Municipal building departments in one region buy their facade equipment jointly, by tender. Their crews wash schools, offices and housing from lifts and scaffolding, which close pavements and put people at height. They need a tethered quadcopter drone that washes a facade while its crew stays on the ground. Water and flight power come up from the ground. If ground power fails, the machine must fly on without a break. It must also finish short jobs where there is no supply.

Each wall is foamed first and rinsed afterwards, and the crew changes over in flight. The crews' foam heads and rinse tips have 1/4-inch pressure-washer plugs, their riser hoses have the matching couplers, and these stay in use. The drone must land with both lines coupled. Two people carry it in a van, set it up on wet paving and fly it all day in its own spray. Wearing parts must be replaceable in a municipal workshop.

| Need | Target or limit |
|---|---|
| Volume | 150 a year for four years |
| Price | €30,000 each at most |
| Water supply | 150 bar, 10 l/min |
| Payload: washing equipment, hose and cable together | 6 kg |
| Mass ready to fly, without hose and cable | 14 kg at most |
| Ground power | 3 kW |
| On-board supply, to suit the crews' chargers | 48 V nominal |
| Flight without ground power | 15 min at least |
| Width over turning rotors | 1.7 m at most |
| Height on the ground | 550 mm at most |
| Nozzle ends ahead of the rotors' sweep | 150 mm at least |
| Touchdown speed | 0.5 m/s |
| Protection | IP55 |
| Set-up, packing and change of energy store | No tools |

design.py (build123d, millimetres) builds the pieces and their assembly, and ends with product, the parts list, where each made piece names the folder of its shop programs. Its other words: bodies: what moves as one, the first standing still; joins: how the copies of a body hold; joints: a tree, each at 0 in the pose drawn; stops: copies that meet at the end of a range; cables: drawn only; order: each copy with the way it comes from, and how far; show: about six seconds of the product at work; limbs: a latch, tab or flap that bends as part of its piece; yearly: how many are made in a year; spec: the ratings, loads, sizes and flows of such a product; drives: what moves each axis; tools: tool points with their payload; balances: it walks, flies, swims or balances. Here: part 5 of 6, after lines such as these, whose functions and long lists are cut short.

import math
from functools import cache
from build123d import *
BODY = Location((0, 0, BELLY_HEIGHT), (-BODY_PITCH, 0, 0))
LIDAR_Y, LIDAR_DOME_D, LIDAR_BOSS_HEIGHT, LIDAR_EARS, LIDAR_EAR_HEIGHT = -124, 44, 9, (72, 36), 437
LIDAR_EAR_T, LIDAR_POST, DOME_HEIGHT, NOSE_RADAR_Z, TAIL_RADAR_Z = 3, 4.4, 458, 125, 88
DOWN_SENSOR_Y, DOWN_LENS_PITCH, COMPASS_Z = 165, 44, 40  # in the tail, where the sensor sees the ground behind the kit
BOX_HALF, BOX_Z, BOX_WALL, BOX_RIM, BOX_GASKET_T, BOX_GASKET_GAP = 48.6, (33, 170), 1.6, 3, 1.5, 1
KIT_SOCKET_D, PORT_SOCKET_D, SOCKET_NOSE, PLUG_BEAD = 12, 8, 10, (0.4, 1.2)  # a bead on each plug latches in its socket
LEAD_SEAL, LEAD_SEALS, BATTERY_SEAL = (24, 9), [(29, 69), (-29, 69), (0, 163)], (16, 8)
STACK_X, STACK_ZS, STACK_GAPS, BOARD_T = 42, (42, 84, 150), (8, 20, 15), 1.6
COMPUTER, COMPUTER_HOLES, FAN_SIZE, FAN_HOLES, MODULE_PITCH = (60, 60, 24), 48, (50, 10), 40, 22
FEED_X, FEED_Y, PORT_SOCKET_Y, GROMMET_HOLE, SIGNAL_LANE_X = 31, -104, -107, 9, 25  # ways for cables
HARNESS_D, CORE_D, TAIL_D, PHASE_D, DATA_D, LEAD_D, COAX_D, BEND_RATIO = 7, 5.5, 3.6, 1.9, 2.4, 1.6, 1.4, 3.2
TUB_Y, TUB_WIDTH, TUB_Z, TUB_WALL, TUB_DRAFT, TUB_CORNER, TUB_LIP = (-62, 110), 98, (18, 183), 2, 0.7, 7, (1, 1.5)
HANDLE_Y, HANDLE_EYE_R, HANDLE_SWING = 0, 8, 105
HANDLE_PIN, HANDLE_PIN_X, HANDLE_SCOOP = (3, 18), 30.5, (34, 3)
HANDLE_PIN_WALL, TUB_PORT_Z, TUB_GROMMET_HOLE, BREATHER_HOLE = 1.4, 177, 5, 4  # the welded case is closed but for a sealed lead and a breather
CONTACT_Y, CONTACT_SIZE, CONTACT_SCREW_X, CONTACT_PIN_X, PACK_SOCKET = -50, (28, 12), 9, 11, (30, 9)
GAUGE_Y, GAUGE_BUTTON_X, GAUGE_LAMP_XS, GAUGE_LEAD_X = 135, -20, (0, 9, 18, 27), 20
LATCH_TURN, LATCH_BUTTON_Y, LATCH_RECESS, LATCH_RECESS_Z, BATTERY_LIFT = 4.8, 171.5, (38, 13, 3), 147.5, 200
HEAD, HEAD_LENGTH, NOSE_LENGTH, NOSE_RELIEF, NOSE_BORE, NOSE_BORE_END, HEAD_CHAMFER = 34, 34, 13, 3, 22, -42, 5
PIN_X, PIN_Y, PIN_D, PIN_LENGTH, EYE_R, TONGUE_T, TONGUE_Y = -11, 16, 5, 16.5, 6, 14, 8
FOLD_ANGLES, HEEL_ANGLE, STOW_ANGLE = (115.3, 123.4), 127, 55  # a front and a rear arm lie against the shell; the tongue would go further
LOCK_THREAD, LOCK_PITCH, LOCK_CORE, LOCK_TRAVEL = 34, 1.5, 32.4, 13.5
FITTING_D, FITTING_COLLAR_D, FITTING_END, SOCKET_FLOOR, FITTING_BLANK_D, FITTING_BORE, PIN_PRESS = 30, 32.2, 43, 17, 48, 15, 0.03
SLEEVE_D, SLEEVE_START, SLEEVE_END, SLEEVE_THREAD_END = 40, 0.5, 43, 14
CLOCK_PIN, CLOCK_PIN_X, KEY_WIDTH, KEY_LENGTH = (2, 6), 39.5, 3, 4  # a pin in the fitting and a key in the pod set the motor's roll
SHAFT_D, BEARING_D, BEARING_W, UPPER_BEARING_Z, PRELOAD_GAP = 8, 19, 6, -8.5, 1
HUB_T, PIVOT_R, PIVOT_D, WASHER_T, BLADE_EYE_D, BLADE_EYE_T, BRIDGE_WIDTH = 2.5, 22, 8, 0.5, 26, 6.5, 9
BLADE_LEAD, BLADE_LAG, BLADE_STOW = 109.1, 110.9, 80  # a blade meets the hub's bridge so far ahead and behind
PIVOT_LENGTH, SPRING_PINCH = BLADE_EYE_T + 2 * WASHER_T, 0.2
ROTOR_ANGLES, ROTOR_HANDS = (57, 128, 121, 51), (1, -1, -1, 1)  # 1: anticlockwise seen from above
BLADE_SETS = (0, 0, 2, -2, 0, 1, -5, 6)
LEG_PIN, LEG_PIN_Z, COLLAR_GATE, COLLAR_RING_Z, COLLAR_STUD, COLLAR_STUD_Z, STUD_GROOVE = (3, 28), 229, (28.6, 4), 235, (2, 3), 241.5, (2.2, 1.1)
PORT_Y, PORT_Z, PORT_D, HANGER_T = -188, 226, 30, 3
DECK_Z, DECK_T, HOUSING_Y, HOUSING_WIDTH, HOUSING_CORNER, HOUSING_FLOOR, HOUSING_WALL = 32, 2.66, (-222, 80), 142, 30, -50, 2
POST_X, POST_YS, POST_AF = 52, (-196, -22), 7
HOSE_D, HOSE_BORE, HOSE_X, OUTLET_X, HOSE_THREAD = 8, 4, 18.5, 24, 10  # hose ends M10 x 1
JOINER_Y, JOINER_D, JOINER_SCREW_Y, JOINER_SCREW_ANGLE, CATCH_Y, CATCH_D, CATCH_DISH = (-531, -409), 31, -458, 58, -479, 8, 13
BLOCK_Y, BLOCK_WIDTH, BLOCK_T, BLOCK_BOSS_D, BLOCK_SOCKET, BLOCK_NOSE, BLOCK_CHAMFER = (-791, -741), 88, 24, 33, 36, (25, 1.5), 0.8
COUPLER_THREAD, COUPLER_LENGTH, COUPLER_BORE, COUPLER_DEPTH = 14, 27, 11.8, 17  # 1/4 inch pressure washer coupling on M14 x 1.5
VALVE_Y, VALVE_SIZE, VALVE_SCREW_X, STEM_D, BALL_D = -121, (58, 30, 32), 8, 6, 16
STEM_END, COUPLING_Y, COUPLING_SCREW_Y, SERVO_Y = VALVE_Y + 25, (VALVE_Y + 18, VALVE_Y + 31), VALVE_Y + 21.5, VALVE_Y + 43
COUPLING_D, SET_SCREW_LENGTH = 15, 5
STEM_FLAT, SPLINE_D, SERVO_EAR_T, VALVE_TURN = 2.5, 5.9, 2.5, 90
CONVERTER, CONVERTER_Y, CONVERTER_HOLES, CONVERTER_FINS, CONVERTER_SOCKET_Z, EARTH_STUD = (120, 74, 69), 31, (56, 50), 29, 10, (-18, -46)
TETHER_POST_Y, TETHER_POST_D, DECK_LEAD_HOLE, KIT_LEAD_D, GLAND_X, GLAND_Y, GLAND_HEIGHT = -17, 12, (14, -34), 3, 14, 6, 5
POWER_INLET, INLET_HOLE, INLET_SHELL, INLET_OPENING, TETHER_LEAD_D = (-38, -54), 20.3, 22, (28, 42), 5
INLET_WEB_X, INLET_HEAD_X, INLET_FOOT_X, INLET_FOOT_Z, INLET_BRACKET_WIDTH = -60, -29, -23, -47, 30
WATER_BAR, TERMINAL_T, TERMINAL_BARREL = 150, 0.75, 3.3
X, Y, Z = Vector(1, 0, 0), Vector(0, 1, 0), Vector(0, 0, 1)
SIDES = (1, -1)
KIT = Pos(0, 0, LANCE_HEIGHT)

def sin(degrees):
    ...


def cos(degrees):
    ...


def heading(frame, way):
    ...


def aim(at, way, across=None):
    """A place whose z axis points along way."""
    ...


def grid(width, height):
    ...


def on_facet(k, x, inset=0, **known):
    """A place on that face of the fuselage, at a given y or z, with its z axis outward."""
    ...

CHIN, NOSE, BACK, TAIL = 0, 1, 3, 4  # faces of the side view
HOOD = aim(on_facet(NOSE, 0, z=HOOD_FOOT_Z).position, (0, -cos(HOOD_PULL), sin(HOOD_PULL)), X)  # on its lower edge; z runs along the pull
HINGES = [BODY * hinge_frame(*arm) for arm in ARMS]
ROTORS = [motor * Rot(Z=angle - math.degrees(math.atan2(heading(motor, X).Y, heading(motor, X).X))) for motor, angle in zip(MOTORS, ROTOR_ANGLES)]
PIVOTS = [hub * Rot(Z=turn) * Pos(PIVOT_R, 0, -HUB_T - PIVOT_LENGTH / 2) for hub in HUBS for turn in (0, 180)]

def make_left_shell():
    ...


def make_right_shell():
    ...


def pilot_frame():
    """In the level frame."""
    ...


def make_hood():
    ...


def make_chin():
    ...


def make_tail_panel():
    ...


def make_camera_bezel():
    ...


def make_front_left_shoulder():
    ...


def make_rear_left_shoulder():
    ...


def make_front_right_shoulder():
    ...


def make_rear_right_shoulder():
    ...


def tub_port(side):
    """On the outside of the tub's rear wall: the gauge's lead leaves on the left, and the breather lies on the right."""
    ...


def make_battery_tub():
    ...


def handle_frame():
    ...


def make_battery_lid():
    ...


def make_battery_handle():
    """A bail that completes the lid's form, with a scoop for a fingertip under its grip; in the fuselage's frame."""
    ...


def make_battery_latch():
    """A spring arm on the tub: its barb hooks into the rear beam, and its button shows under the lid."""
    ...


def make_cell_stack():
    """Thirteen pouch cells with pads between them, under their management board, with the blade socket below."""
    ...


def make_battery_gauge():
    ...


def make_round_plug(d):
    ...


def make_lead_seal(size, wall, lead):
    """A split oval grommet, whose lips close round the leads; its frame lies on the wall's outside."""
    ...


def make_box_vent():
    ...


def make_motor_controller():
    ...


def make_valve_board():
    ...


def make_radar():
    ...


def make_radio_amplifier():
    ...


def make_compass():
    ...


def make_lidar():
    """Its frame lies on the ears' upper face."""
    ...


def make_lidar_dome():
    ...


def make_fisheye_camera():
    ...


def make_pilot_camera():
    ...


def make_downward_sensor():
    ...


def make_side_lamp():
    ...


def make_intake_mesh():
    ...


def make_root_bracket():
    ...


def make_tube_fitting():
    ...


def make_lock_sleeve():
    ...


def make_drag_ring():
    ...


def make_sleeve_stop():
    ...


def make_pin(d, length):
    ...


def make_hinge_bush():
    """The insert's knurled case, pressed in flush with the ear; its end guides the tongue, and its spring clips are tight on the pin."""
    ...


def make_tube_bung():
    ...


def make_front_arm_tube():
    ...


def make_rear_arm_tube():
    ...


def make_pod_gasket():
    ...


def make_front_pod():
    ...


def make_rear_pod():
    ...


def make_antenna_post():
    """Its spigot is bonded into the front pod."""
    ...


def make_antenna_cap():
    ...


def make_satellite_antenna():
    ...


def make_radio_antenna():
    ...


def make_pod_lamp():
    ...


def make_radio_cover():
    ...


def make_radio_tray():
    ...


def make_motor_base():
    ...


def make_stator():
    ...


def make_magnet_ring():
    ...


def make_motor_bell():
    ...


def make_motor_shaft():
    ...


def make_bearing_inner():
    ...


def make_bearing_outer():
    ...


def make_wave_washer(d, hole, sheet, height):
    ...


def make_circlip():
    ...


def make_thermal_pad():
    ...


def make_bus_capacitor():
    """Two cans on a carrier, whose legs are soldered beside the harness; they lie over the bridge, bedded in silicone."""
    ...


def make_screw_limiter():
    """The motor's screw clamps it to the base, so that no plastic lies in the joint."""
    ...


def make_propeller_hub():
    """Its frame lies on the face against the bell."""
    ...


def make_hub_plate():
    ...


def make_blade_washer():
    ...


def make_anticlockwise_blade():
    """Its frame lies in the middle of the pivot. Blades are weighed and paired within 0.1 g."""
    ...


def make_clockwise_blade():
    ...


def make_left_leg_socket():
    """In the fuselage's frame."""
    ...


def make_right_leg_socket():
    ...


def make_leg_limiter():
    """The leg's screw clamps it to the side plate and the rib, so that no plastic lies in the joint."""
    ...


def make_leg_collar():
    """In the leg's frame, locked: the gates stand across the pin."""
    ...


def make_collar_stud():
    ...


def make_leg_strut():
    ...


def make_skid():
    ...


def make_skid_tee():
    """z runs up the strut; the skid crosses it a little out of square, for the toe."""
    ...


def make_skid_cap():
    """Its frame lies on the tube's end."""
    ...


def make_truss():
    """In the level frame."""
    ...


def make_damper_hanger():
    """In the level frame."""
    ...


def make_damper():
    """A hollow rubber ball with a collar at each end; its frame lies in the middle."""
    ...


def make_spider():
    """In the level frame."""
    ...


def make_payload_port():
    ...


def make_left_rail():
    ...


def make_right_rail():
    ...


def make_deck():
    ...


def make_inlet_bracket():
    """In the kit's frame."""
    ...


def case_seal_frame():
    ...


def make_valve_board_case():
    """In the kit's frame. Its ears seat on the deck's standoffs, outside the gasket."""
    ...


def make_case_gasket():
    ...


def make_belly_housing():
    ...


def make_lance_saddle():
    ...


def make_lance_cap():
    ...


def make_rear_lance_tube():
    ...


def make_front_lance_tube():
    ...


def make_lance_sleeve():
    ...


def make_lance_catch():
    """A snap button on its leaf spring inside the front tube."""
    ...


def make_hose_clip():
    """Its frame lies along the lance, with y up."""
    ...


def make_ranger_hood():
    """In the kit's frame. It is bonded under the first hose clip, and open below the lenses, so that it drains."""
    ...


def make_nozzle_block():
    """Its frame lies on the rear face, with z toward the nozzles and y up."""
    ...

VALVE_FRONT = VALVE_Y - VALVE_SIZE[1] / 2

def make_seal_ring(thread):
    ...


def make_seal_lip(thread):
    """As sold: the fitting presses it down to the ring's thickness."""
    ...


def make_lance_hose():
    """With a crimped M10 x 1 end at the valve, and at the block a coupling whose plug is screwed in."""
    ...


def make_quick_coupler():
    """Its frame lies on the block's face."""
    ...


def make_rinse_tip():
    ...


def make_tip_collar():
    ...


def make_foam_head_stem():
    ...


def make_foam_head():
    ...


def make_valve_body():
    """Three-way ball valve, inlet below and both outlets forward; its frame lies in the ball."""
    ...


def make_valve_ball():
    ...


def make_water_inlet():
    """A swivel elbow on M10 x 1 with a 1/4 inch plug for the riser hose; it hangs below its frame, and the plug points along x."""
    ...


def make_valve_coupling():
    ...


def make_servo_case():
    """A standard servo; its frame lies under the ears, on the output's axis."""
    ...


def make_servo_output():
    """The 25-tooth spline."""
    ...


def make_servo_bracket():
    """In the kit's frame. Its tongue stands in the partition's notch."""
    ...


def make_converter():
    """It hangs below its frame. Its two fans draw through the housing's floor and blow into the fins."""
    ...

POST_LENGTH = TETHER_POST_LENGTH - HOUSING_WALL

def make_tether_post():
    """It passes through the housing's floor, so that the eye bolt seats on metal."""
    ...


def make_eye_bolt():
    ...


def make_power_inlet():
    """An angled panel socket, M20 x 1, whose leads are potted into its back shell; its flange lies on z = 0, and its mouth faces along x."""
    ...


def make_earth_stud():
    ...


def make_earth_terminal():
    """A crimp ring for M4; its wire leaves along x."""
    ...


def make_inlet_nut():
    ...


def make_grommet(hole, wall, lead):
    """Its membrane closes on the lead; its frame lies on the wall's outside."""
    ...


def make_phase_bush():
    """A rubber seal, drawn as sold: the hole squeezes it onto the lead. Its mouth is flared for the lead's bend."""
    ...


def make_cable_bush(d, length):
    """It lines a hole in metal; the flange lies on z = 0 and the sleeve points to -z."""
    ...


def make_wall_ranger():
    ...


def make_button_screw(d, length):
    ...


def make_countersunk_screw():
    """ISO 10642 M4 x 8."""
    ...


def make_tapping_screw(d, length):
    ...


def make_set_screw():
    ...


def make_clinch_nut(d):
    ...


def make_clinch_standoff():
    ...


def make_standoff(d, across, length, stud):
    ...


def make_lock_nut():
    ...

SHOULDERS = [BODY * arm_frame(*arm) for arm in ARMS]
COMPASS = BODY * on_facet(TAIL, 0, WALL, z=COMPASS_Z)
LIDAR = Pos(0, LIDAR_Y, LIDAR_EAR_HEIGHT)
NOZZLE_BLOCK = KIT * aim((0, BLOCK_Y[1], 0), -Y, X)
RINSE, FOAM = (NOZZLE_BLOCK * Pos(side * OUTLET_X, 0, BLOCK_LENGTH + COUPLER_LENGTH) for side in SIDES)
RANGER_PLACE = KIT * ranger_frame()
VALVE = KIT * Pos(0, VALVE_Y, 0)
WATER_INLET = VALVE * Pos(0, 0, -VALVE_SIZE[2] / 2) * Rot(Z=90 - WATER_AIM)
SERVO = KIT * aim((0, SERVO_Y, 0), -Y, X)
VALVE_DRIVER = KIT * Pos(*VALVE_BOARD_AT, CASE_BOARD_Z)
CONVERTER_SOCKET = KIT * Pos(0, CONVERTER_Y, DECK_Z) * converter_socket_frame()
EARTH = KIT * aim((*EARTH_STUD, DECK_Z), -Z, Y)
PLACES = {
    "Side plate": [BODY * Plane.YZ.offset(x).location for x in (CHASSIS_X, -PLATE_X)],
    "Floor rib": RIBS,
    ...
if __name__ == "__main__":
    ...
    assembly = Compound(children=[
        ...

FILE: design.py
        BODY * HOOD * make_hood(),  # Hood-1
        LIDAR * make_lidar(),  # Lidar-1
        Pos(0, LIDAR_Y, DOME_HEIGHT) * make_lidar_dome(),  # Lidar dome-1
        *[at * make_tapping_screw(2.2, 9.5) for at in PLACES["Lidar screw"]],  # Lidar screw
        pilot_frame() * make_pilot_camera(),  # Pilot camera-1
        *[at * make_radar() for at in PLACES["Radar"]],  # Radar
        BODY * make_left_shell(),  # Left shell-1
        BODY * make_right_shell(),  # Right shell-1
        *[at * make_camera_bezel() for at in PLACES["Camera bezel"]],  # Camera bezel
        *[at * make_fisheye_camera() for at in PLACES["Fisheye camera"]],  # Fisheye camera
        *[at * make_side_lamp() for at in PLACES["Side lamp"]],  # Side lamp
        *[at * make_intake_mesh() for at in PLACES["Intake mesh"]],  # Intake mesh
        *[at * make_button_screw(3, 10) for at in PLACES["Shell screw"]],  # Shell screw
        *[at * make_button_screw(3, 10) for at in PLACES["Hood screw"]],  # Hood screw
        BODY * make_chin(),  # Chin-1
        BODY * Pos(0, DOWN_SENSOR_Y, 0) * make_downward_sensor(),  # Downward sensor-1
        BODY * make_tail_panel(),  # Tail panel-1
        COMPASS * make_compass(),  # Compass-1
        *[at * make_button_screw(3, 10) for at in PLACES["Tail screw"]],  # Tail screw
        *[at * make_tapping_screw(2.9, 9.5) for at in PLACES["Tail foot screw"]],  # Tail foot screw
        BODY * make_battery_tub(),  # Battery tub-1
        BODY * tub_port(1) * make_grommet(TUB_GROMMET_HOLE, TUB_WALL, LEAD_D),  # Battery grommet-1
        BODY * tub_port(-1) * make_box_vent(),  # Battery vent-1
        BODY * make_battery_lid(),  # Battery lid-1
        BODY * make_battery_latch(),  # Battery latch-1
        BODY * make_battery_handle(),  # Battery handle-1
        *[at * make_pin(*HANDLE_PIN) for at in PLACES["Handle pin"]],  # Handle pin
        BODY * make_cell_stack(),  # Cell stack-1
        BODY * on_facet(BACK, 0, y=GAUGE_Y) * make_battery_gauge(),  # Battery gauge-1
        *[at * make_root_bracket() for at in PLACES["Root bracket"]],  # Root bracket
        *[at * make_hinge_bush() for at in PLACES["Hinge bush"]],  # Hinge bush
        *[at * make_pin(PIN_D, PIN_LENGTH) for at in PLACES["Hinge pin"]],  # Hinge pin
        *[at * make_tube_fitting() for at in PLACES["Tube fitting"]],  # Tube fitting
        *[at * make_cable_bush(FITTING_BORE, SOCKET_FLOOR - NOSE_LENGTH) for at in PLACES["Fitting bush"]],  # Fitting bush
        *[at * make_lock_sleeve() for at in PLACES["Lock sleeve"]],  # Lock sleeve
        *[at * make_drag_ring() for at in PLACES["Drag ring"]],  # Drag ring
        *[at * make_sleeve_stop() for at in PLACES["Sleeve stop"]],  # Sleeve stop
        *[at * make_pin(*CLOCK_PIN) for at in PLACES["Clocking pin"]],  # Clocking pin
        *[at * make_tube_bung() for at in PLACES["Tube bung"]],  # Tube bung
        *[at * make_countersunk_screw() for at in PLACES["Shank screw"]],  # Shank screw
        SHOULDERS[0] * make_front_left_shoulder(),  # Front left shoulder-1
        SHOULDERS[1] * make_front_right_shoulder(),  # Front right shoulder-1
        SHOULDERS[2] * make_rear_left_shoulder(),  # Rear left shoulder-1
        SHOULDERS[3] * make_rear_right_shoulder(),  # Rear right shoulder-1
        *[at * make_button_screw(3, 8) for at in PLACES["Shoulder screw"]],  # Shoulder screw
        *[at * make_front_arm_tube() for at in PLACES["Front arm tube"]],  # Front arm tube
        *[at * make_rear_arm_tube() for at in PLACES["Rear arm tube"]],  # Rear arm tube
        *[at * make_radio_cover() for at in PLACES["Radio cover"]],  # Radio cover
        *[at * make_radio_tray() for at in PLACES["Radio tray"]],  # Radio tray
        *[at * make_radio_amplifier() for at in PLACES["Radio amplifier"]],  # Radio amplifier
        *[at * make_tapping_screw(2.2, 9.5) for at in PLACES["Radio screw"]],  # Radio screw
        *[at * make_front_pod() for at in PLACES["Front pod"]],  # Front pod
        *[at * make_rear_pod() for at in PLACES["Rear pod"]],  # Rear pod
        *[at * make_tapping_screw(2.9, 13) for at in PLACES["Pod screw"]],  # Pod screw
        *[at * make_pod_lamp() for at in PLACES["Pod lamp"]],  # Pod lamp
        *[at * make_antenna_post() for at in PLACES["Antenna post"]],  # Antenna post
        *[at * make_radio_antenna() for at in PLACES["Radio antenna"]],  # Radio antenna
        *[at * make_satellite_antenna() for at in PLACES["Satellite antenna"]],  # Satellite antenna
        *[at * make_antenna_cap() for at in PLACES["Antenna cap"]],  # Antenna cap
        *[at * make_motor_base() for at in PLACES["Motor base"]],  # Motor base
        *[at * make_phase_bush() for at in PLACES["Phase bush"]],  # Phase bush
        *[at * make_stator() for at in PLACES["Stator"]],  # Stator
        *[at * make_screw_limiter() for at in PLACES["Screw limiter"]],  # Screw limiter
        *[at * make_button_screw(3, 8) for at in PLACES["Motor screw"]],  # Motor screw
        *[at * make_pod_gasket() for at in PLACES["Pod gasket"]],  # Pod gasket
        *[at * make_wave_washer(18.6, 15.3, 0.25, PRELOAD_GAP) for at in PLACES["Preload washer"]],  # Preload washer
        *[at * make_bearing_outer() for at in PLACES["Bearing outer ring"]],  # Bearing outer ring
        *[at * make_bearing_inner() for at in PLACES["Bearing inner ring"]],  # Bearing inner ring
        *[at * make_thermal_pad() for at in PLACES["Thermal pad"]],  # Thermal pad
        *[at * make_motor_controller() for at in PLACES["Motor controller"]],  # Motor controller
        *[at * make_bus_capacitor() for at in PLACES["Bus capacitor"]],  # Bus capacitor
        *[at * make_button_screw(2.5, 6) for at in PLACES["Controller screw"]],  # Controller screw
        *[at * make_motor_bell() for at in PLACES["Motor bell"]],  # Motor bell
        *[at * make_motor_shaft() for at in PLACES["Motor shaft"]],  # Motor shaft
        *[at * make_magnet_ring() for at in PLACES["Magnet ring"]],  # Magnet ring
        *[at * make_circlip() for at in PLACES["Circlip"]],  # Circlip
        *[at * make_propeller_hub() for at in PLACES["Propeller hub"]],  # Propeller hub
        *[at * make_button_screw(3, 16) for at in PLACES["Hub screw"]],  # Hub screw
        *[at * make_hub_plate() for at in PLACES["Hub plate"]],  # Hub plate
        *[at * make_button_screw(4, 8) for at in PLACES["Pivot screw"]],  # Pivot screw
        *[at * make_blade_washer() for at in PLACES["Blade washer"]],  # Blade washer
        *[at * make_wave_washer(13, 8.4, 0.15, WASHER_T + SPRING_PINCH) for at in PLACES["Blade spring"]],  # Blade spring
        *[at * make_anticlockwise_blade() for at in PLACES["Anticlockwise blade"]],  # Anticlockwise blade
        *[at * make_clockwise_blade() for at in PLACES["Clockwise blade"]],  # Clockwise blade
        BODY * make_left_leg_socket(),  # Left leg socket-1
        BODY * make_right_leg_socket(),  # Right leg socket-1
        *[at * make_leg_limiter() for at in PLACES["Leg limiter"]],  # Leg limiter
        *[at * make_button_screw(4, 20) for at in PLACES["Leg screw"]],  # Leg screw
        *[at * make_leg_strut() for at in PLACES["Leg strut"]],  # Leg strut
        *[at * make_leg_collar() for at in PLACES["Leg collar"]],  # Leg collar
        *[at * make_drag_ring() for at in PLACES["Collar ring"]],  # Collar ring
        *[at * make_collar_stud() for at in PLACES["Collar stud"]],  # Collar stud
        *[at * make_pin(*LEG_PIN) for at in PLACES["Leg pin"]],  # Leg pin
        *[at * make_skid_tee() for at in PLACES["Skid tee"]],  # Skid tee
        *[at * make_skid() for at in PLACES["Skid"]],  # Skid
        *[at * make_skid_cap() for at in PLACES["Skid cap"]],  # Skid cap
        Location() * make_truss(),  # Truss-1
        *[at * make_button_screw(4, 25) for at in PLACES["Truss screw"]],  # Truss screw
        Location() * make_damper_hanger(),  # Damper hanger-1
        *[at * make_tapping_screw(2.9, 13) for at in PLACES["Hanger screw"]],  # Hanger screw
        *[at * make_damper() for at in PLACES["Damper"]],  # Damper
        Location() * make_spider(),  # Spider-1
        Pos(0, PORT_Y, PORT_Z) * make_payload_port(),  # Payload port-1
        KIT * make_left_rail(),  # Left rail-1
        KIT * make_right_rail(),  # Right rail-1
        *[at * make_clinch_nut(4) for at in PLACES["Rail nut"]],  # Rail nut
        *[at * make_button_screw(4, 16) for at in PLACES["Rail screw"]],  # Rail screw
        KIT * Pos(0, 0, DECK_Z) * make_deck(),  # Deck-1
        *[at * make_button_screw(4, 10) for at in PLACES["Deck screw"]],  # Deck screw
        KIT * Pos(*DECK_LEAD_HOLE, DECK_Z + DECK_T) * make_grommet(GROMMET_HOLE, DECK_T, KIT_LEAD_D),  # Deck grommet-1
        *[at * make_standoff(4, POST_AF, POST_LENGTH, 8) for at in PLACES["Housing post"]],  # Housing post
        KIT * make_belly_housing(),  # Belly housing-1
        *[at * make_button_screw(4, 8) for at in PLACES["Housing screw"]],  # Housing screw
        KIT * Pos(0, CONVERTER_Y, DECK_Z) * make_converter(),  # Converter-1
        CONVERTER_SOCKET * make_round_plug(KIT_SOCKET_D),  # Converter plug-1
        KIT * make_inlet_bracket(),  # Inlet bracket-1
        *[at * make_clinch_nut(4) for at in PLACES["Inlet bracket nut"]],  # Inlet bracket nut
        *[at * make_button_screw(4, 10) for at in PLACES["Inlet bracket screw"]],  # Inlet bracket screw
        KIT * aim((*POWER_INLET, INLET_FOOT_Z), -Z, Y) * make_power_inlet(),  # Power inlet-1
        KIT * Pos(*POWER_INLET, INLET_FOOT_Z + DECK_T) * make_inlet_nut(),  # Inlet nut-1
        EARTH * Pos(0, 0, -DECK_T) * make_earth_stud(),  # Earth stud-1
        EARTH * make_earth_terminal(),  # Earth terminal-1
        EARTH * Pos(0, 0, TERMINAL_T) * make_lock_nut(),  # Earth nut-1
        KIT * Pos(0, TETHER_POST_Y, HOUSING_FLOOR) * make_tether_post(),  # Tether post-1
        KIT * Pos(0, TETHER_POST_Y, DECK_Z + DECK_T) * make_button_screw(6, 12),  # Post screw-1
        KIT * aim((0, TETHER_POST_Y, HOUSING_FLOOR), -Z, Y) * make_eye_bolt(),  # Eye bolt-1

        VALVE * make_valve_body(),  # Valve body-1
        VALVE * make_valve_ball(),  # Valve ball-1
        WATER_INLET * make_water_inlet(),  # Water inlet-1
        KIT * make_valve_coupling(),  # Valve coupling-1
        KIT * aim((0, COUPLING_SCREW_Y, -SET_SCREW_LENGTH - STEM_FLAT), -Z) * make_set_screw(),  # Coupling screw-1
        SERVO * make_servo_case(),  # Servo case-1
        SERVO * make_servo_output(),  # Servo output-1
        KIT * make_servo_bracket(),  # Servo bracket-1
        *[at * make_tapping_screw(2.9, 9.5) for at in PLACES["Servo screw"]],  # Servo screw
        *[at * make_tapping_screw(2.9, 9.5) for at in PLACES["Bracket screw"]],  # Bracket screw
        *[at * make_clinch_standoff() for at in PLACES["Deck standoff"]],  # Deck standoff
        VALVE_DRIVER * make_valve_board(),  # Valve board-1
        *[at * make_tapping_screw(2.9, 6.5) for at in PLACES["Valve board screw"]],  # Valve board screw
        KIT * make_valve_board_case(),  # Valve board case-1
        KIT * Pos(0, 0, DECK_Z - BOX_GASKET_GAP) * make_case_gasket(),  # Case gasket-1
        KIT * case_seal_frame() * make_lead_seal(BATTERY_SEAL, BOX_WALL, KIT_LEAD_D),  # Case lead seal-1
        *[at * make_button_screw(3, 8) for at in PLACES["Case screw"]],  # Case screw
        *[at * make_lance_saddle() for at in PLACES["Lance saddle"]],  # Lance saddle
        *[at * make_lance_cap() for at in PLACES["Lance cap"]],  # Lance cap
        *[at * make_button_screw(4, 30) for at in PLACES["Cap screw"]],  # Cap screw
        KIT * make_rear_lance_tube(),  # Rear lance tube-1
        KIT * make_front_lance_tube(),  # Front lance tube-1
        KIT * make_lance_sleeve(),  # Lance sleeve-1
        *[at * make_button_screw(3, 5) for at in PLACES["Sleeve screw"]],  # Sleeve screw
        KIT * Pos(0, CATCH_Y, 0) * Rot(Z=90) * make_lance_catch(),  # Lance catch-1
        *[at * make_hose_clip() for at in PLACES["Hose clip"]],  # Hose clip
        *[at * make_lance_hose() for at in PLACES["Lance hose"]],  # Lance hose
        NOZZLE_BLOCK * make_nozzle_block(),  # Nozzle block-1
        KIT * make_ranger_hood(),  # Ranger hood-1
        RANGER_PLACE * make_wall_ranger(),  # Wall ranger-1
        *[at * make_seal_ring(HOSE_THREAD) for at in PLACES["Port seal ring"]],  # Port seal ring
        *[at * make_seal_lip(HOSE_THREAD) for at in PLACES["Port seal lip"]],  # Port seal lip
        *[at * make_seal_ring(COUPLER_THREAD) for at in PLACES["Coupler seal ring"]],  # Coupler seal ring
        *[at * make_seal_lip(COUPLER_THREAD) for at in PLACES["Coupler seal lip"]],  # Coupler seal lip
        *[at * make_quick_coupler() for at in PLACES["Quick coupler"]],  # Quick coupler
        RINSE * make_rinse_tip(),  # Rinse tip-1
        RINSE * make_tip_collar(),  # Tip collar-1
        FOAM * make_foam_head_stem(),  # Foam head stem-1
        FOAM * make_foam_head(),  # Foam head-1
    ])


# ==== The parts list
ALUMINIUM, BENT_ALUMINIUM, NYLON, MOULDED, CARBON = "aluminium 6061-T6", "aluminium 5052-H32", "PA12", "PC-ABS V0", "carbon fibre epoxy"
GREY, BLACK, ANODISED, BARE, CARBON_LOOK, LENS = "#35363a plastic", "#18181a plastic", "#19191b anodised", "aluminium", "#222224 plastic", "#08090c gloss paint"
MOTOR = "frameless outrunner motor 6512, stator and magnet ring, 115 rpm/V, 53 V, 20 A continuous, 38 A peak"
SERVO_UNIT, BALL_VALVE = "hobby servo standard 65 g, digital, waterproof IP67, 270 deg, 3.2 N m, 7.4 V", "three-way ball valve, 200 bar, M10 x 1 ports, PTFE seats and FKM seals"
RINSE_NOZZLE, FOAM_NOZZLE = "15 degree rinse tip, 1.15 mm orifice, 1/4 inch plug", "foam head, 1.6 mm orifice, 1/4 inch plug"
PORT_SEAL, COUPLER_SEAL = (f"bonded seal {size} x 1.5, stainless and nitrile, 400 bar" for size in ("M10, 10.7 x 16", "M14, 14.7 x 22"))
BEARING, BREATHER = "sealed ball bearing 698-2RS, 8 x 19 x 6", "adhesive breather patch, membrane on a polyester carrier, 9 mm, IP67"
INLET = "angled tether socket, two poles and leading earth, 1000 V DC 6 A, M20 x 1, touch-proof, IP67 at both ends, with potted back shell and leads"
TORQUE_INSERT = "torque hinge insert, 1 N m each way, knurled case 8 x 9.9, knurled shaft 5, stainless"
ARM_CONNECTOR = "keyed latching connector of the XT60 class, two poles 60 V 35 A continuous and 60 A peak, three signal pins, IP67"
KIT_CONNECTOR, PORT_CONNECTOR = "keyed single-pole push-lock connector 60 V 70 A, touch-proof, IP67", "keyed four-pole push-lock connector, 8 mm, 4 A, IP67"


def made(folder, material, finish, **more):
    return {"folder": folder, "material": material, "finish": finish, **more}


def bought(name, material, finish, grams, **more):
    return {"bought": name, "material": material, "finish": finish, "grams": grams, **more}


def male(d, pitch, start, way, length):
    return {"male": True, "d": d, "pitch": pitch, "from": list(start), "to": list(Vector(start) + way * length)}


def female(*thread):
    return {**male(*thread), "male": False}


def button(d, length, finish="blackened steel"):
    return {"bought": f"ISO7380 M{d}x{length} A2 with locking patch", "finish": finish}


def tapping(d, length):
    return {"bought": f"TAPPING {d}x{length} A2", "finish": "blackened steel"}


def cable_bush(d, length, grams):
    return bought(f"flanged cable bush, nylon, for a {d} mm hole, {length} long", "PA6", BLACK, grams)


def standoff(d, pitch, across, length, stud, material, grams):
    return bought(f"hexagon spacer M{d}, {length} long with a stud of {stud}, {across} across flats", material, material, grams,
                  threads=[male(d, pitch, (0, 0, 0), -Z, stud), female(d, pitch, (0, 0, length), -Z, 2 * d + 1)])


PIECES = {
    "Side plate": made("side_plate", ALUMINIUM, BARE),
    "Floor rib": made("floor_rib", "aluminium 7075-T6", ANODISED),
    "Harness bush": bought("oval cable bush, nylon, for a 21 x 11 slot, 12.7 long", "PA6", BLACK, 0.5),
    "Battery guide": made("battery_guide", NYLON, BLACK),
    "Guide screw": tapping(2.9, 6.5),
    "Front beam": made("front_beam", ALUMINIUM, BARE),
    "Rear beam": made("rear_beam", ALUMINIUM, BARE),
    "Bulkhead": made("bulkhead", BENT_ALUMINIUM, BARE),
    "Belly plate": made("belly_plate", ALUMINIUM, ANODISED),
    "Plate nut": {"bought": "CLINCH M3"},
    "Bulkhead nut": {"bought": "CLINCH M3"},
    "Beam dowel": bought("hollow dowel 7 m6 x 5.2 x 5", "stainless steel 303", "stainless steel", 0.68),
    "Beam screw": button(5, 12),
    "Chassis screw": button(3, 6),
    "Belly screw": button(4, 12),
    "Battery contacts": bought("self-aligning three-pole blade battery connector 60 V 120 A, floating insert, guide pins and face seal", "PBT-GF30", BLACK, 14,
                               threads=[female(3, 0.5, (side * CONTACT_SCREW_X, 0, 0), Z, 7) for side in SIDES]),
    "Contact screw": button(3, 10),
    "Avionics box": made("avionics_box", NYLON, BLACK),
    "Box gasket": made("box_gasket", "foam", "black rubber"),
    "Tray gasket": made("tray_gasket", "foam", "black rubber"),
    "Box vent": bought(BREATHER, "PET", "white plastic", 0.04),
    "Arm socket": bought(f"panel socket with gasket and tails: {ARM_CONNECTOR}", "PA6", BLACK, 4),
    "Arm plug": bought(f"cable plug: {ARM_CONNECTOR}", "PA6", BLACK, 5),
    "Kit socket": bought(f"panel socket with gasket and tail: {KIT_CONNECTOR}", "PA6", BLACK, 6),
    "Kit plug": bought(f"cable plug: {KIT_CONNECTOR}", "PA6", BLACK, 7),
    "Port socket": bought(f"panel socket with gasket and tails: {PORT_CONNECTOR}", "PA6", BLACK, 2.5),
    "Port plug": bought(f"cable plug: {PORT_CONNECTOR}", "PA6", BLACK, 3),
    "Lead seal": bought("split oval multi-lead grommet with gel lips, 24 x 9, IP65", "TPE", "black rubber", 0.7),
    "Battery lead seal": bought("split oval multi-lead grommet with gel lips, 16 x 8, IP65", "TPE", "black rubber", 0.3),
    "Bulkhead standoff": {"bought": "STANDOFF M3x8"},
    "Power board": made("power_board", "FR4", "green"),
    "Long standoff": standoff(3, 0.5, 5.5, STACK_GAPS[1], 6, "aluminium", 1.4),
    "Flight controller": made("flight_controller", "FR4", "green"),
    "Inertial module": bought("inertial module, two six-axis sensors on gel dampers, SPI, 3.3 V 0.1 W", "aluminium", ANODISED, 9),
    "Stack washer": bought("spacer washer 3.2 x 6 x 1.6", "brass", "brass", 0.27),
    "Short standoff": standoff(3, 0.5, 5.5, STACK_GAPS[2], 6, "aluminium", 1.1),
    "Computer tray": made("computer_tray", ALUMINIUM, BARE),
    "Tray screw": button(3, 6),
    "Vision computer": bought("sealed vision computer module with heat sink, IP65, 12 V 15 W", "aluminium", ANODISED, 110, threads=[female(3, 0.5, (x, y, 0), Z, 6) for x, y in grid(COMPUTER_HOLES, COMPUTER_HOLES)]
                                  + [female(3, 0.5, (x, y, COMPUTER[2]), -Z, 8) for x, y in grid(FAN_HOLES, FAN_HOLES)]),
    "Computer screw": button(3, 6),
    "Fan": bought("axial fan 50 x 50 x 10, potted IP68, 12 V 1.2 W, 18 m3/h", "PBT-GF30", BLACK, 23),
    "Fan screw": button(3, 16),
    "Radio": bought("2.4 and 5.8 GHz video and control radio module, 5 V 3 W", "FR4", "zinc steel", 9),
    "Satellite receiver": bought("two-antenna RTK satellite receiver module, 5 V 1 W", "FR4", "zinc steel", 8),
    "Hood": made("hood", MOULDED, GREY),
    "Lidar": bought("360 degree lidar with dome, IP67, 12 V 7 W", "aluminium", BLACK, 160),
    "Lidar dome": bought("360 degree lidar with dome, IP67, 12 V 7 W", "PC", "#0d2238 gloss paint", 15),
    "Lidar screw": tapping(2.2, 9.5),
    "Pilot camera": bought("sealed pilot camera module with 13 mm lens, 5 V 1 W", "glass", LENS, 6),
    "Radar": bought("potted 60 GHz radar module, 5 V 1.5 W", "FR4", "zinc steel", 8),
    "Left shell": made("left_shell", MOULDED, GREY),
    "Right shell": made("right_shell", MOULDED, GREY),
    "Camera bezel": made("camera_bezel", NYLON, GREY),
    "Fisheye camera": bought("sealed fisheye camera module with 13 mm lens, 5 V 0.5 W", "glass", LENS, 5),
    "Side lamp": bought("7 mm white panel lamp, 12 V 0.5 W", "PC", "light grey plastic", 1),
    "Intake mesh": bought("slotted air filter 90 x 18 x 0.5", "stainless steel 304", "black paint", 5),
    "Shell screw": button(3, 10),
    "Hood screw": button(3, 10),
    "Chin": made("chin", NYLON, GREY),
    "Downward sensor": bought("sealed downward stereo camera and infrared ranger, 5 V 1.5 W", "PC", LENS, 16),
    "Tail panel": made("tail_panel", NYLON, GREY),
    "Compass": bought("potted three-axis compass module, CAN, 5 V 0.1 W", "FR4", BLACK, 3),
    "Tail screw": button(3, 10),
    "Tail foot screw": tapping(2.9, 9.5),
    "Battery tub": made("battery_tub", MOULDED, GREY),
    "Battery grommet": bought("membrane grommet, IP67, for a 1.6 mm lead and a 5 mm hole in a 2 mm wall", "rubber EPDM", "black rubber", 0.13),
    "Battery vent": bought(BREATHER, "PET", "white plastic", 0.04),
    "Battery lid": made("battery_lid", MOULDED, GREY),
    "Battery latch": made("battery_latch", MOULDED, BLACK),
    "Battery handle": made("battery_handle", NYLON, GREY),
    "Handle pin": {"bought": "ISO2338 3x18 A2", "finish": "stainless steel"},
    "Cell stack": bought("13S lithium-ion pouch cell pack 48.2 V 18 Ah with fuse, protection board (main switch, precharge, data line), thermistor and blade socket", "lithium-ion cells", "grey plastic", 3870),
    "Battery gauge": bought("battery gauge module with button and four lamps, 3.3 V 0.1 W", "PC", "grey plastic", 6),
    "Root bracket": made("root_bracket", ALUMINIUM, ANODISED, threads=[male(LOCK_THREAD, LOCK_PITCH, (NOSE_LENGTH, 0, 0), -X, NOSE_LENGTH - NOSE_RELIEF)]),
    "Hinge bush": bought(TORQUE_INSERT, "stainless steel 420", "stainless steel", 2.3),
    "Hinge pin": bought(TORQUE_INSERT, "stainless steel 420", "stainless steel", 2.5),
    "Tube fitting": made("tube_fitting", ALUMINIUM, ANODISED),
    "Fitting bush": cable_bush(FITTING_BORE, 4, 0.16),
    "Lock sleeve": made("lock_sleeve", ALUMINIUM, "#35363a anodised", threads=[female(LOCK_THREAD, LOCK_PITCH, (SLEEVE_START, 0, 0), X, SLEEVE_THREAD_END - SLEEVE_START)]),
    "Drag ring": {"bought": "ORING 30x1.5"},
    "Sleeve stop": made("sleeve_stop", ALUMINIUM, ANODISED),
    "Clocking pin": {"bought": "ISO2338 2x6 A2", "finish": "stainless steel"},
    "Tube bung": bought("two-hole sealing insert 25 x 8, for cables of 7 and 1.4", "TPE", "black rubber", 3.4),
    "Shank screw": {"bought": "ISO10642 M4x8 A2 with locking patch", "finish": "blackened steel"},
    "Front left shoulder": made("front_left_shoulder", NYLON, GREY),
    "Front right shoulder": made("front_right_shoulder", NYLON, GREY),
    "Rear left shoulder": made("rear_left_shoulder", NYLON, GREY),
    "Rear right shoulder": made("rear_right_shoulder", NYLON, GREY),
    "Shoulder screw": button(3, 8),
    "Front arm tube": bought("roll-wrapped carbon tube 27 x 25 x 361, drilled and notched", CARBON, CARBON_LOOK, 46),
    "Rear arm tube": bought("roll-wrapped carbon tube 27 x 25 x 298, drilled and notched", CARBON, CARBON_LOOK, 38),
    "Radio cover": made("radio_cover", NYLON, BLACK),
    "Radio tray": made("radio_tray", NYLON, BLACK),
    "Radio amplifier": bought("potted 2.4 and 5.8 GHz radio amplifier module, 5 V 2 W", "FR4", "zinc steel", 7),
    "Radio screw": tapping(2.2, 9.5),
    "Front pod": made("front_pod", NYLON, BLACK),
    "Rear pod": made("rear_pod", NYLON, BLACK),
    "Pod screw": tapping(2.9, 13),
    "Pod lamp": bought("navigation lamp 28 x 12, 12 V 1 W", "PC", "light grey plastic", 2.5),
    "Antenna post": made("antenna_post", NYLON, BLACK),
    "Radio antenna": bought("2.4 and 5.8 GHz sleeve dipole antenna", "PC", BLACK, 6),
    "Satellite antenna": bought("helical multi-band satellite antenna", "PC", BLACK, 18),
    "Antenna cap": made("antenna_cap", NYLON, BLACK),
    "Motor base": made("motor_base", ALUMINIUM, ANODISED),
    "Phase bush": bought("single-wire seal with flange, IP67, for a 1.9 mm lead in a 4.5 mm hole, 4 long", "silicone", "black rubber", 0.08),
    "Stator": bought(MOTOR, "electrical steel M270-35A", "copper", 190),
    "Screw limiter": bought("flanged compression limiter for M3, 4.5 x 2.5, flange 7", "stainless steel 303", "stainless steel", 0.28),
    "Motor screw": button(3, 8),
    "Pod gasket": made("pod_gasket", "foam", "black rubber"),
    "Preload washer": bought("wave spring washer for bearing 626, 18.6 x 15.3 x 0.25, free height 2, 25 N", "spring steel", "blackened steel", 0.17, flexible=True),
    "Bearing outer ring": bought(BEARING, "stainless steel 420", "stainless steel", 4.9),
    "Bearing inner ring": bought(BEARING, "stainless steel 420", "stainless steel", 2.4),
    "Thermal pad": bought("die-cut thermal gap pad 50 x 26 x 0.5, 6 W/mK", "silicone", "grey rubber", 2),
    "Motor controller": made("motor_controller", "FR4", "green"),
    "Bus capacitor": bought("motor controller capacitor pack, 2 x 270 uF 80 V low-ESR, 105 C, with solder legs", "aluminium", BLACK, 8),
    "Controller screw": button(2.5, 6),
    "Motor bell": made("motor_bell", ALUMINIUM, ANODISED),
    "Motor shaft": made("motor_shaft", "stainless steel 303", "stainless steel"),
    "Magnet ring": bought(MOTOR, "steel", "nickel", 88),
    "Circlip": bought("shaft circlip DIN 471 8 x 0.8, groove 7.6 x 0.9", "spring steel", "blackened steel", 0.24, flexible=True),
    "Propeller hub": made("propeller_hub", ALUMINIUM, ANODISED),
    "Hub screw": button(3, 16),
    "Hub plate": made("hub_plate", ALUMINIUM, ANODISED),
    "Pivot screw": button(4, 8),
    "Blade washer": bought("PTFE thrust washer 8.4 x 16 x 0.5", "PTFE", "white plastic", 0.16),
    "Blade spring": bought("wave spring washer 13 x 8.4 x 0.15, free height 1.2, 15 N", "stainless spring steel 301", "stainless steel", 0.09, flexible=True),
    "Anticlockwise blade": made("anticlockwise_blade", "PA6-GF30", BLACK),
    "Clockwise blade": made("clockwise_blade", "PA6-GF30", BLACK),
    "Left leg socket": made("left_leg_socket", NYLON, GREY),
    "Right leg socket": made("right_leg_socket", NYLON, GREY),
    "Leg limiter": bought("flanged compression limiter for M4, 6 x 11.5, flange 11", "stainless steel 303", "blackened steel", 1.8),
    "Leg screw": button(4, 20),
    "Leg strut": bought("roll-wrapped carbon tube 25 x 23 x 253, drilled and notched", CARBON, CARBON_LOOK, 29),
    "Leg collar": made("leg_collar", ALUMINIUM, "#35363a anodised"),
    "Collar ring": {"bought": "ORING 30x1.5"},
    "Collar stud": bought("round head grooved stud ISO 8746 2 x 3", "stainless steel 303", "blackened steel", 0.15),
    "Leg pin": {"bought": "ISO2338 3x28 A2", "finish": "stainless steel"},
    "Skid tee": made("skid_tee", NYLON, BLACK),
    "Skid": bought("roll-wrapped carbon tube 22 x 20 x 336", CARBON, CARBON_LOOK, 35),
    "Skid cap": bought("rubber ferrule for 22 mm tube, 27 x 21", "rubber EPDM", "black rubber", 6),
    "Truss": made("truss", NYLON, BLACK),
    "Truss screw": button(4, 25),
    "Damper hanger": made("damper_hanger", NYLON, BLACK),
    "Hanger screw": tapping(2.9, 13),
    "Damper": bought("gimbal damper ball 16 x 14 for 8 mm holes", "silicone", "black rubber", 3),
    "Spider": made("spider", NYLON, BLACK),
    "Payload port": bought("payload connector with locking ring and plug, 12 V 4 A and data, IP65", "aluminium", ANODISED, 60),
    "Left rail": made("left_rail", BENT_ALUMINIUM, ANODISED),
    "Right rail": made("right_rail", BENT_ALUMINIUM, ANODISED),
    "Rail nut": {"bought": "CLINCH M4"},
    "Rail screw": button(4, 16),
    "Deck": made("deck", ALUMINIUM, ANODISED),
    "Deck screw": button(4, 10),
    "Deck grommet": bought("membrane grommet, IP67, for a 3 mm lead and a 9 mm hole in 2.7 mm sheet", "rubber EPDM", "black rubber", 0.4),
    "Housing post": standoff(4, 0.7, POST_AF, POST_LENGTH, 8, "aluminium", 8.6),
    "Belly housing": made("belly_housing", "ASA", BLACK),
    "Housing screw": button(4, 8),
    "Converter": bought("isolated tether converter 800 V DC to 53 V 57 A, 3 kW, with sealed input socket, fuse, output diode, earthed case, fins and two sealed fans, IP65", "aluminium", ANODISED, 900,
                        threads=[female(4, 0.7, (x, y, 0), -Z, 9) for x, y in grid(*CONVERTER_HOLES)]),
    "Converter plug": bought("moulded-on keyed push-lock plug, two poles and leading earth, 1000 V DC 6 A, touch-proof, IP67", "PA6", BLACK, 7),
    "Inlet bracket": made("inlet_bracket", BENT_ALUMINIUM, BARE),
    "Inlet bracket nut": {"bought": "CLINCH M4"},
    "Inlet bracket screw": button(4, 10),
    "Power inlet": bought(INLET, "aluminium", ANODISED, 37, threads=[male(20, 1, (0, 0, 0), -Z, 9)]),
    "Inlet nut": bought("panel nut M20 x 1, 24 across flats", "brass", "nickel", 4.7, threads=[female(20, 1, (0, 0, 0), Z, 3)]),
    "Earth stud": {"bought": "STUD M4x10"},
    "Earth terminal": bought("bare crimp ring terminal M4, 0.5-1.5 mm2", "copper", "tin", 0.56),
    "Earth nut": {"bought": "ISO10511 M4x0.7 A2"},
    "Tether post": made("tether_post", ALUMINIUM, BARE),
    "Post screw": button(6, 12),
    "Eye bolt": bought("eye bolt M6, 75 kg, steel C15E, zinc-plated, with locking patch", "steel", "zinc steel", 45, threads=[male(6, 1, (0, 0, 0), -Z, 13)]),
    "Valve body": bought(BALL_VALVE, "aluminium", ANODISED, 150, threads=[female(HOSE_THREAD, 1, (side * HOSE_X, -VALVE_SIZE[1] / 2, 0), Y, 9) for side in SIDES] + [female(HOSE_THREAD, 1, (0, 0, -VALVE_SIZE[2] / 2), Z, 7)]
                             + [female(4, 0.7, (side * VALVE_SCREW_X, 0, DECK_Z), -Z, 10) for side in SIDES]),
    "Valve ball": bought(BALL_VALVE, "stainless steel 316", "stainless steel", 18),
    "Water inlet": bought("long swivel elbow M10 x 1 with 1/4 inch pressure washer plug, 250 bar", "stainless steel 304", "stainless steel", 68, threads=[male(HOSE_THREAD, 1, (0, 0, 0), Z, 6)]),
    "Valve coupling": bought("servo coupler, 25-tooth spline to 6 mm D-bore", "stainless steel 303", "stainless steel", 15,
                             threads=[female(3, 0.5, (0, COUPLING_SCREW_Y, -COUPLING_D / 2), Z, SET_SCREW_LENGTH)]),
    "Coupling screw": {"bought": "ISO4026 M3x5 A2 with locking patch", "finish": "stainless steel"},
    "Servo case": bought(SERVO_UNIT, "aluminium", BLACK, 63.8),
    "Servo output": bought(SERVO_UNIT, "steel", "steel", 1.2),
    "Servo bracket": made("servo_bracket", NYLON, BLACK),
    "Servo screw": tapping(2.9, 9.5),
    "Bracket screw": tapping(2.9, 9.5),
    "Deck standoff": {"bought": "STANDOFF M3x8"},
    "Valve board": made("valve_board", "FR4", "green"),
    "Valve board screw": tapping(2.9, 6.5),
    "Valve board case": made("valve_board_case", NYLON, BLACK),
    "Case gasket": made("case_gasket", "foam", "black rubber"),
    "Case lead seal": bought("split oval multi-lead grommet with gel lips, 16 x 8, for leads to 3 mm, IP65", "TPE", "black rubber", 0.4),
    "Case screw": button(3, 8),
    "Lance saddle": made("lance_saddle", ALUMINIUM, ANODISED),
    "Lance cap": made("lance_cap", ALUMINIUM, ANODISED),
    "Cap screw": button(4, 30),
    "Rear lance tube": bought("twill carbon tube 25 x 22 x 312, drilled", CARBON, CARBON_LOOK, 54),
    "Front lance tube": bought("twill carbon tube 25 x 22 x 311, drilled", CARBON, CARBON_LOOK, 54),
    "Lance sleeve": made("lance_sleeve", ALUMINIUM, ANODISED),
    "Sleeve screw": button(3, 5, "stainless steel"),
    "Lance catch": bought("tube snap button 8 mm, single, for 25 mm tube", "stainless spring steel 301", "stainless steel", 7.1, flexible=True),
    "Hose clip": made("hose_clip", NYLON, BLACK),
    "Lance hose": bought("braided thermoplastic hose 8 x 4, 200 bar, with a crimped M10 x 1 swivel end and a straight-through coupling with locking sleeve, 250 bar, on an M10 x 1 plug", "TPU", "black rubber", 90, threads=[male(HOSE_THREAD, 1, (HOSE_X, VALVE_FRONT, 0), Y, 8), male(HOSE_THREAD, 1, (OUTLET_X, BLOCK_Y[1], 0), -Y, 8)]),
    "Nozzle block": made("nozzle_block", ALUMINIUM, ANODISED),
    "Ranger hood": made("ranger_hood", NYLON, BLACK),
    "Wall ranger": bought("sealed laser range sensor, CAN, 7 to 30 V, run at 12 V 0.4 W", "PC", BLACK, 8),
    "Port seal ring": bought(PORT_SEAL, "stainless steel 316", "stainless steel", 0.89),
    "Port seal lip": bought(PORT_SEAL, "rubber NBR", "black rubber", 0.066),
    "Coupler seal ring": bought(COUPLER_SEAL, "stainless steel 316", "stainless steel", 1.69),
    "Coupler seal lip": bought(COUPLER_SEAL, "rubber NBR", "black rubber", 0.124),
    "Quick coupler": bought("1/4 inch pressure washer quick coupler on M14 x 1.5, 250 bar", "brass", "brass", 58, threads=[male(COUPLER_THREAD, 1.5, (0, 0, 0), -Z, 10)]),
    "Rinse tip": bought(RINSE_NOZZLE, "stainless steel 303", "stainless steel", 15),
    "Tip collar": bought(RINSE_NOZZLE, "PP", "#f58a45 plastic", 3),
    "Foam head stem": bought(FOAM_NOZZLE, "brass", "brass", 80),
    "Foam head": bought(FOAM_NOZZLE, "PP", BLACK, 38),
}


# ==== Bodies, joins and joints
ARM_NAMES, HANDS = ["front left", "front right", "rear left", "rear right"], ["left", "right"]


def copies(name, k=None, of=4):
    """All copies of a piece, or the k-th of so many equal shares."""
    names = [f"{name}-{n + 1}" for n in range(len(PLACES[name]) if name in PLACES else 1)]
    return names if k is None else names[k * len(names) // of:(k + 1) * len(names) // of]


def share(names, k=None, of=4):
    return [copy for name in names for copy in copies(name, k, of)]


def xyz(vector):
    return [round(v, 5) for v in Vector(vector)]


def tube_of(k):
    return f"{'Front' if k < 2 else 'Rear'} arm tube-{k % 2 + 1}"


def pod_of(k):
    return f"{'Front' if k < 2 else 'Rear'} pod-{k % 2 + 1}"


def blade_of(j):
    """Two to a rotor, in the order of the arms."""
    hand = ROTOR_HANDS[j // 2]
    return f"{'Anticlockwise' if hand > 0 else 'Clockwise'} blade-{2 * ROTOR_HANDS[:j // 2].count(hand) + j % 2 + 1}"


def blade_name(j):
    return f"{ARM_NAMES[j // 2]} blade {j % 2 + 1}"


ON_ARM = ["Tube fitting", "Fitting bush", "Hinge pin", "Pod screw", "Pod lamp", "Motor base", "Stator", "Motor screw", "Preload washer", "Bearing outer ring",
          "Phase bush", "Thermal pad", "Motor controller", "Controller screw", "Sleeve stop", "Clocking pin", "Tube bung", "Screw limiter", "Pod gasket", "Bus capacitor"]
ON_FRONT_ARM, ON_REAR_ARM = ["Radio cover", "Radio tray", "Radio amplifier", "Radio screw", "Antenna post", "Radio antenna"], ["Satellite antenna", "Antenna cap"]
ON_ROTOR = ["Motor bell", "Motor shaft", "Magnet ring", "Bearing inner ring", "Circlip", "Propeller hub", "Hub screw", "Hub plate", "Pivot screw",
            "Blade washer", "Blade spring"]
BODIES = {"frame": ["Side plate-1"],
          "battery": share(["Battery tub", "Battery grommet", "Battery vent", "Battery lid", "Battery latch", "Cell stack", "Battery gauge", "Handle pin"]),
          "handle": ["Battery handle-1"],
          "valve ball": share(["Valve ball", "Valve coupling", "Coupling screw", "Servo output"])}
for k, arm in enumerate(ARM_NAMES):
    BODIES[f"{arm} arm"] = [tube_of(k), pod_of(k)] + share(ON_ARM, k) + share(ON_FRONT_ARM if k < 2 else ON_REAR_ARM, k % 2, 2)
    BODIES[f"{arm} sleeve"] = share(["Lock sleeve", "Drag ring"], k)
    BODIES[f"{arm} rotor"] = share(ON_ROTOR, k)
for k, hand in enumerate(HANDS):
    BODIES[f"{hand} leg"] = share(["Leg strut", "Leg pin", "Skid tee", "Skid", "Skid cap"], k, 2)
    BODIES[f"{hand} collar"] = share(["Leg collar", "Collar ring", "Collar stud"], k, 2)
BODIES.update({blade_name(j): [blade_of(j)] for j in range(8)})


def joined(kind, name, hosts):
    """Each copy of a piece to its host; the hosts take equal shares."""
    hosts = copies(hosts) if isinstance(hosts, str) else hosts
    return [[copy, host, kind] for k, host in enumerate(hosts) for copy in copies(name, k, len(hosts))]


SHELLS, ARM_TUBES, POD_COPIES = ["Left shell-1", "Right shell-1"], [tube_of(k) for k in range(4)], [pod_of(k) for k in range(4)]
PRESSED = [("Plate nut", "Side plate"), ("Bulkhead nut", "Bulkhead"), ("Bulkhead standoff", "Bulkhead"), ("Rail nut", ["Left rail-1", "Right rail-1"]),
           ("Inlet bracket nut", "Inlet bracket"), ("Deck standoff", "Deck"), ("Earth stud", "Deck"),
           ("Hinge bush", "Root bracket"), ("Hinge pin", "Tube fitting"), ("Motor shaft", "Motor bell"),
           ("Bearing inner ring", "Motor shaft"), ("Skid cap", "Skid"), ("Harness bush", "Floor rib"), ("Beam dowel", ["Front beam-1", "Rear beam-1"]),
           ("Tube bung", ARM_TUBES), ("Collar stud", "Leg collar"),
           ("Valve coupling", "Servo output"), ("Fitting bush", "Tube fitting"), ("Phase bush", "Motor base")]
GLUED = [("Radio", "Computer tray"), ("Satellite receiver", "Computer tray"), ("Pilot camera", "Hood"), ("Radar", ["Hood-1", "Tail panel-1"] + SHELLS),
         ("Camera bezel", "Hood"), ("Fisheye camera", "Camera bezel"), ("Side lamp", SHELLS), ("Intake mesh", "Hood"), ("Downward sensor", "Tail panel"),
         ("Compass", "Tail panel"), ("Inertial module", "Flight controller"), ("Box vent", "Avionics box"), ("Box gasket", "Avionics box"), ("Pod gasket", POD_COPIES),
         ("Tray gasket", "Avionics box"), ("Battery vent", "Battery tub"), ("Case gasket", "Valve board case"),
         ("Sleeve stop", "Tube fitting"), ("Clocking pin", "Tube fitting"), ("Handle pin", "Battery lid"),
         ("Battery latch", "Battery tub"), ("Cell stack", "Battery tub"), ("Battery gauge", "Battery lid"), ("Tube fitting", ARM_TUBES),
         ("Front pod", "Front arm tube"), ("Rear pod", "Rear arm tube"), ("Radio cover", "Front arm tube"), ("Radio amplifier", "Radio cover"),
         ("Pod lamp", POD_COPIES), ("Antenna post", "Front pod"), ("Radio antenna", "Antenna post"), ("Satellite antenna", "Rear pod"),
         ("Antenna cap", "Rear pod"), ("Stator", "Motor base"),
         ("Magnet ring", "Motor bell"), ("Leg pin", "Leg strut"), ("Skid tee", "Leg strut"), ("Skid tee", "Skid"), ("Payload port", "Spider"), ("Lance sleeve", "Rear lance tube"),
         ("Hose clip", ["Rear lance tube-1", "Front lance tube-1"]), ("Nozzle block", "Front lance tube"), ("Ranger hood", ["Hose clip-1"]),
         ("Wall ranger", "Ranger hood")]
SNAPPED = [("Damper", ["Truss-1", "Damper hanger-1"]), ("Damper", "Spider"), ("Circlip", "Motor shaft"),
           ("Arm socket", "Avionics box"), ("Kit socket", "Avionics box"), ("Port socket", "Avionics box"), ("Arm plug", "Arm socket"),
           ("Kit plug", "Kit socket"), ("Port plug", "Port socket"), ("Lead seal", "Computer tray"), ("Battery lead seal", "Avionics box"),
           ("Battery grommet", "Battery tub"), ("Case lead seal", "Valve board case"), ("Converter plug", "Converter"),
           ("Deck grommet", "Deck"), ("Rinse tip", ["Quick coupler-1"]), ("Foam head stem", ["Quick coupler-2"])]
JOINS = [join for kind, pairs in (("press", PRESSED), ("glue", GLUED), ("snap", SNAPPED)) for pair in pairs for join in joined(kind, *pair)]
JOINS += joined("weld", "Battery lid", "Battery tub") + joined("clamp", "Lance cap", "Rear lance tube") + joined("solder", "Bus capacitor", "Motor controller")


def hinge(name, on, moves, frame, axis=Z, **more):
    return {"name": name, "type": "hinge", "on": on, "moves": moves, "at": xyz(frame.position), "axis": xyz(heading(frame, axis)), **more}


def stowed_rotor(k):
    """The turn that points the folded blades clear of the fuselage and the legs."""
    arm, hub = heading(HINGES[k], (-cos(STOW_ANGLE), -sin(STOW_ANGLE), 0)), ROTORS[k]
    return round(math.degrees(math.atan2(-arm.dot(heading(hub, X)), arm.dot(heading(hub, Y)))))


def blade_range(j):
    return sorted(ROTOR_HANDS[j // 2] * end - BLADE_SETS[j] for end in (BLADE_LEAD, -BLADE_LAG))


UNLOCKED = 360 * LOCK_TRAVEL / LOCK_PITCH
JOINTS = [hinge("valve", "frame", "valve ball", VALVE, Y, range=[0, VALVE_TURN]),
          {**hinge("battery", "frame", "battery", BODY), "type": "slide", "range": [0, BATTERY_LIFT], "comes_out": True, "after": {"latch": LATCH_TURN},
           "holds_by": "hand"},
          hinge("handle", "battery", "handle", BODY * handle_frame(), X, range=[0, HANDLE_SWING], holds_by="hand")]
STOPS = [{"joint": "battery", "at": 0, "between": ["Battery tub-1", "Floor rib-2"]}]
STOPS += [{"joint": "handle", "at": end, "between": ["Battery handle-1", "Battery lid-1"]} for end in (0, HANDLE_SWING)]
for k, arm in enumerate(ARM_NAMES):
    bracket, fitting, sleeve = share(["Root bracket", "Tube fitting", "Lock sleeve"], k)
    folded, rest = FOLD_ANGLES[k // 2], f"Radio tray-{k + 1}" if k < 2 else pod_of(k)
    stowed = {f"{arm} rotor": stowed_rotor(k), blade_name(2 * k): BLADE_STOW - BLADE_SETS[2 * k], blade_name(2 * k + 1): -BLADE_STOW - BLADE_SETS[2 * k + 1]}
    JOINTS += [hinge(f"{arm} fold", "frame", f"{arm} arm", HINGES[k] * Pos(PIN_X, PIN_Y, 0), range=[0, folded], after={f"{arm} lock": UNLOCKED, **stowed},
                     holds_by=[f"Hinge pin-{2 * k + 1}", f"Hinge bush-{2 * k + 1}"]),
               {**hinge(f"{arm} lock", f"{arm} arm", f"{arm} sleeve", HINGES[k], X), "type": "screw", "pitch": LOCK_PITCH, "range": [0, UNLOCKED]},
               hinge(f"{arm} rotor", f"{arm} arm", f"{arm} rotor", ROTORS[k])]
    JOINTS += [hinge(blade_name(j), f"{arm} rotor", blade_name(j), PIVOTS[j], range=blade_range(j), holds_by=[f"Blade spring-{j + 1}", blade_of(j)])
               for j in (2 * k, 2 * k + 1)]
    STOPS += [{"joint": f"{arm} fold", "at": angle, "between": pair} for angle, pair in ((0, [fitting, bracket]), (folded, [rest, SHELLS[k % 2]]))]
    STOPS += [{"joint": blade_name(j), "at": end, "between": [blade_of(j), f"Propeller hub-{k + 1}"]} for j in (2 * k, 2 * k + 1) for end in blade_range(j)]
    STOPS += [{"joint": f"{arm} lock", "at": turn, "between": [sleeve, other]} for turn, other in ((0, fitting), (UNLOCKED, f"Sleeve stop-{k + 1}"))]
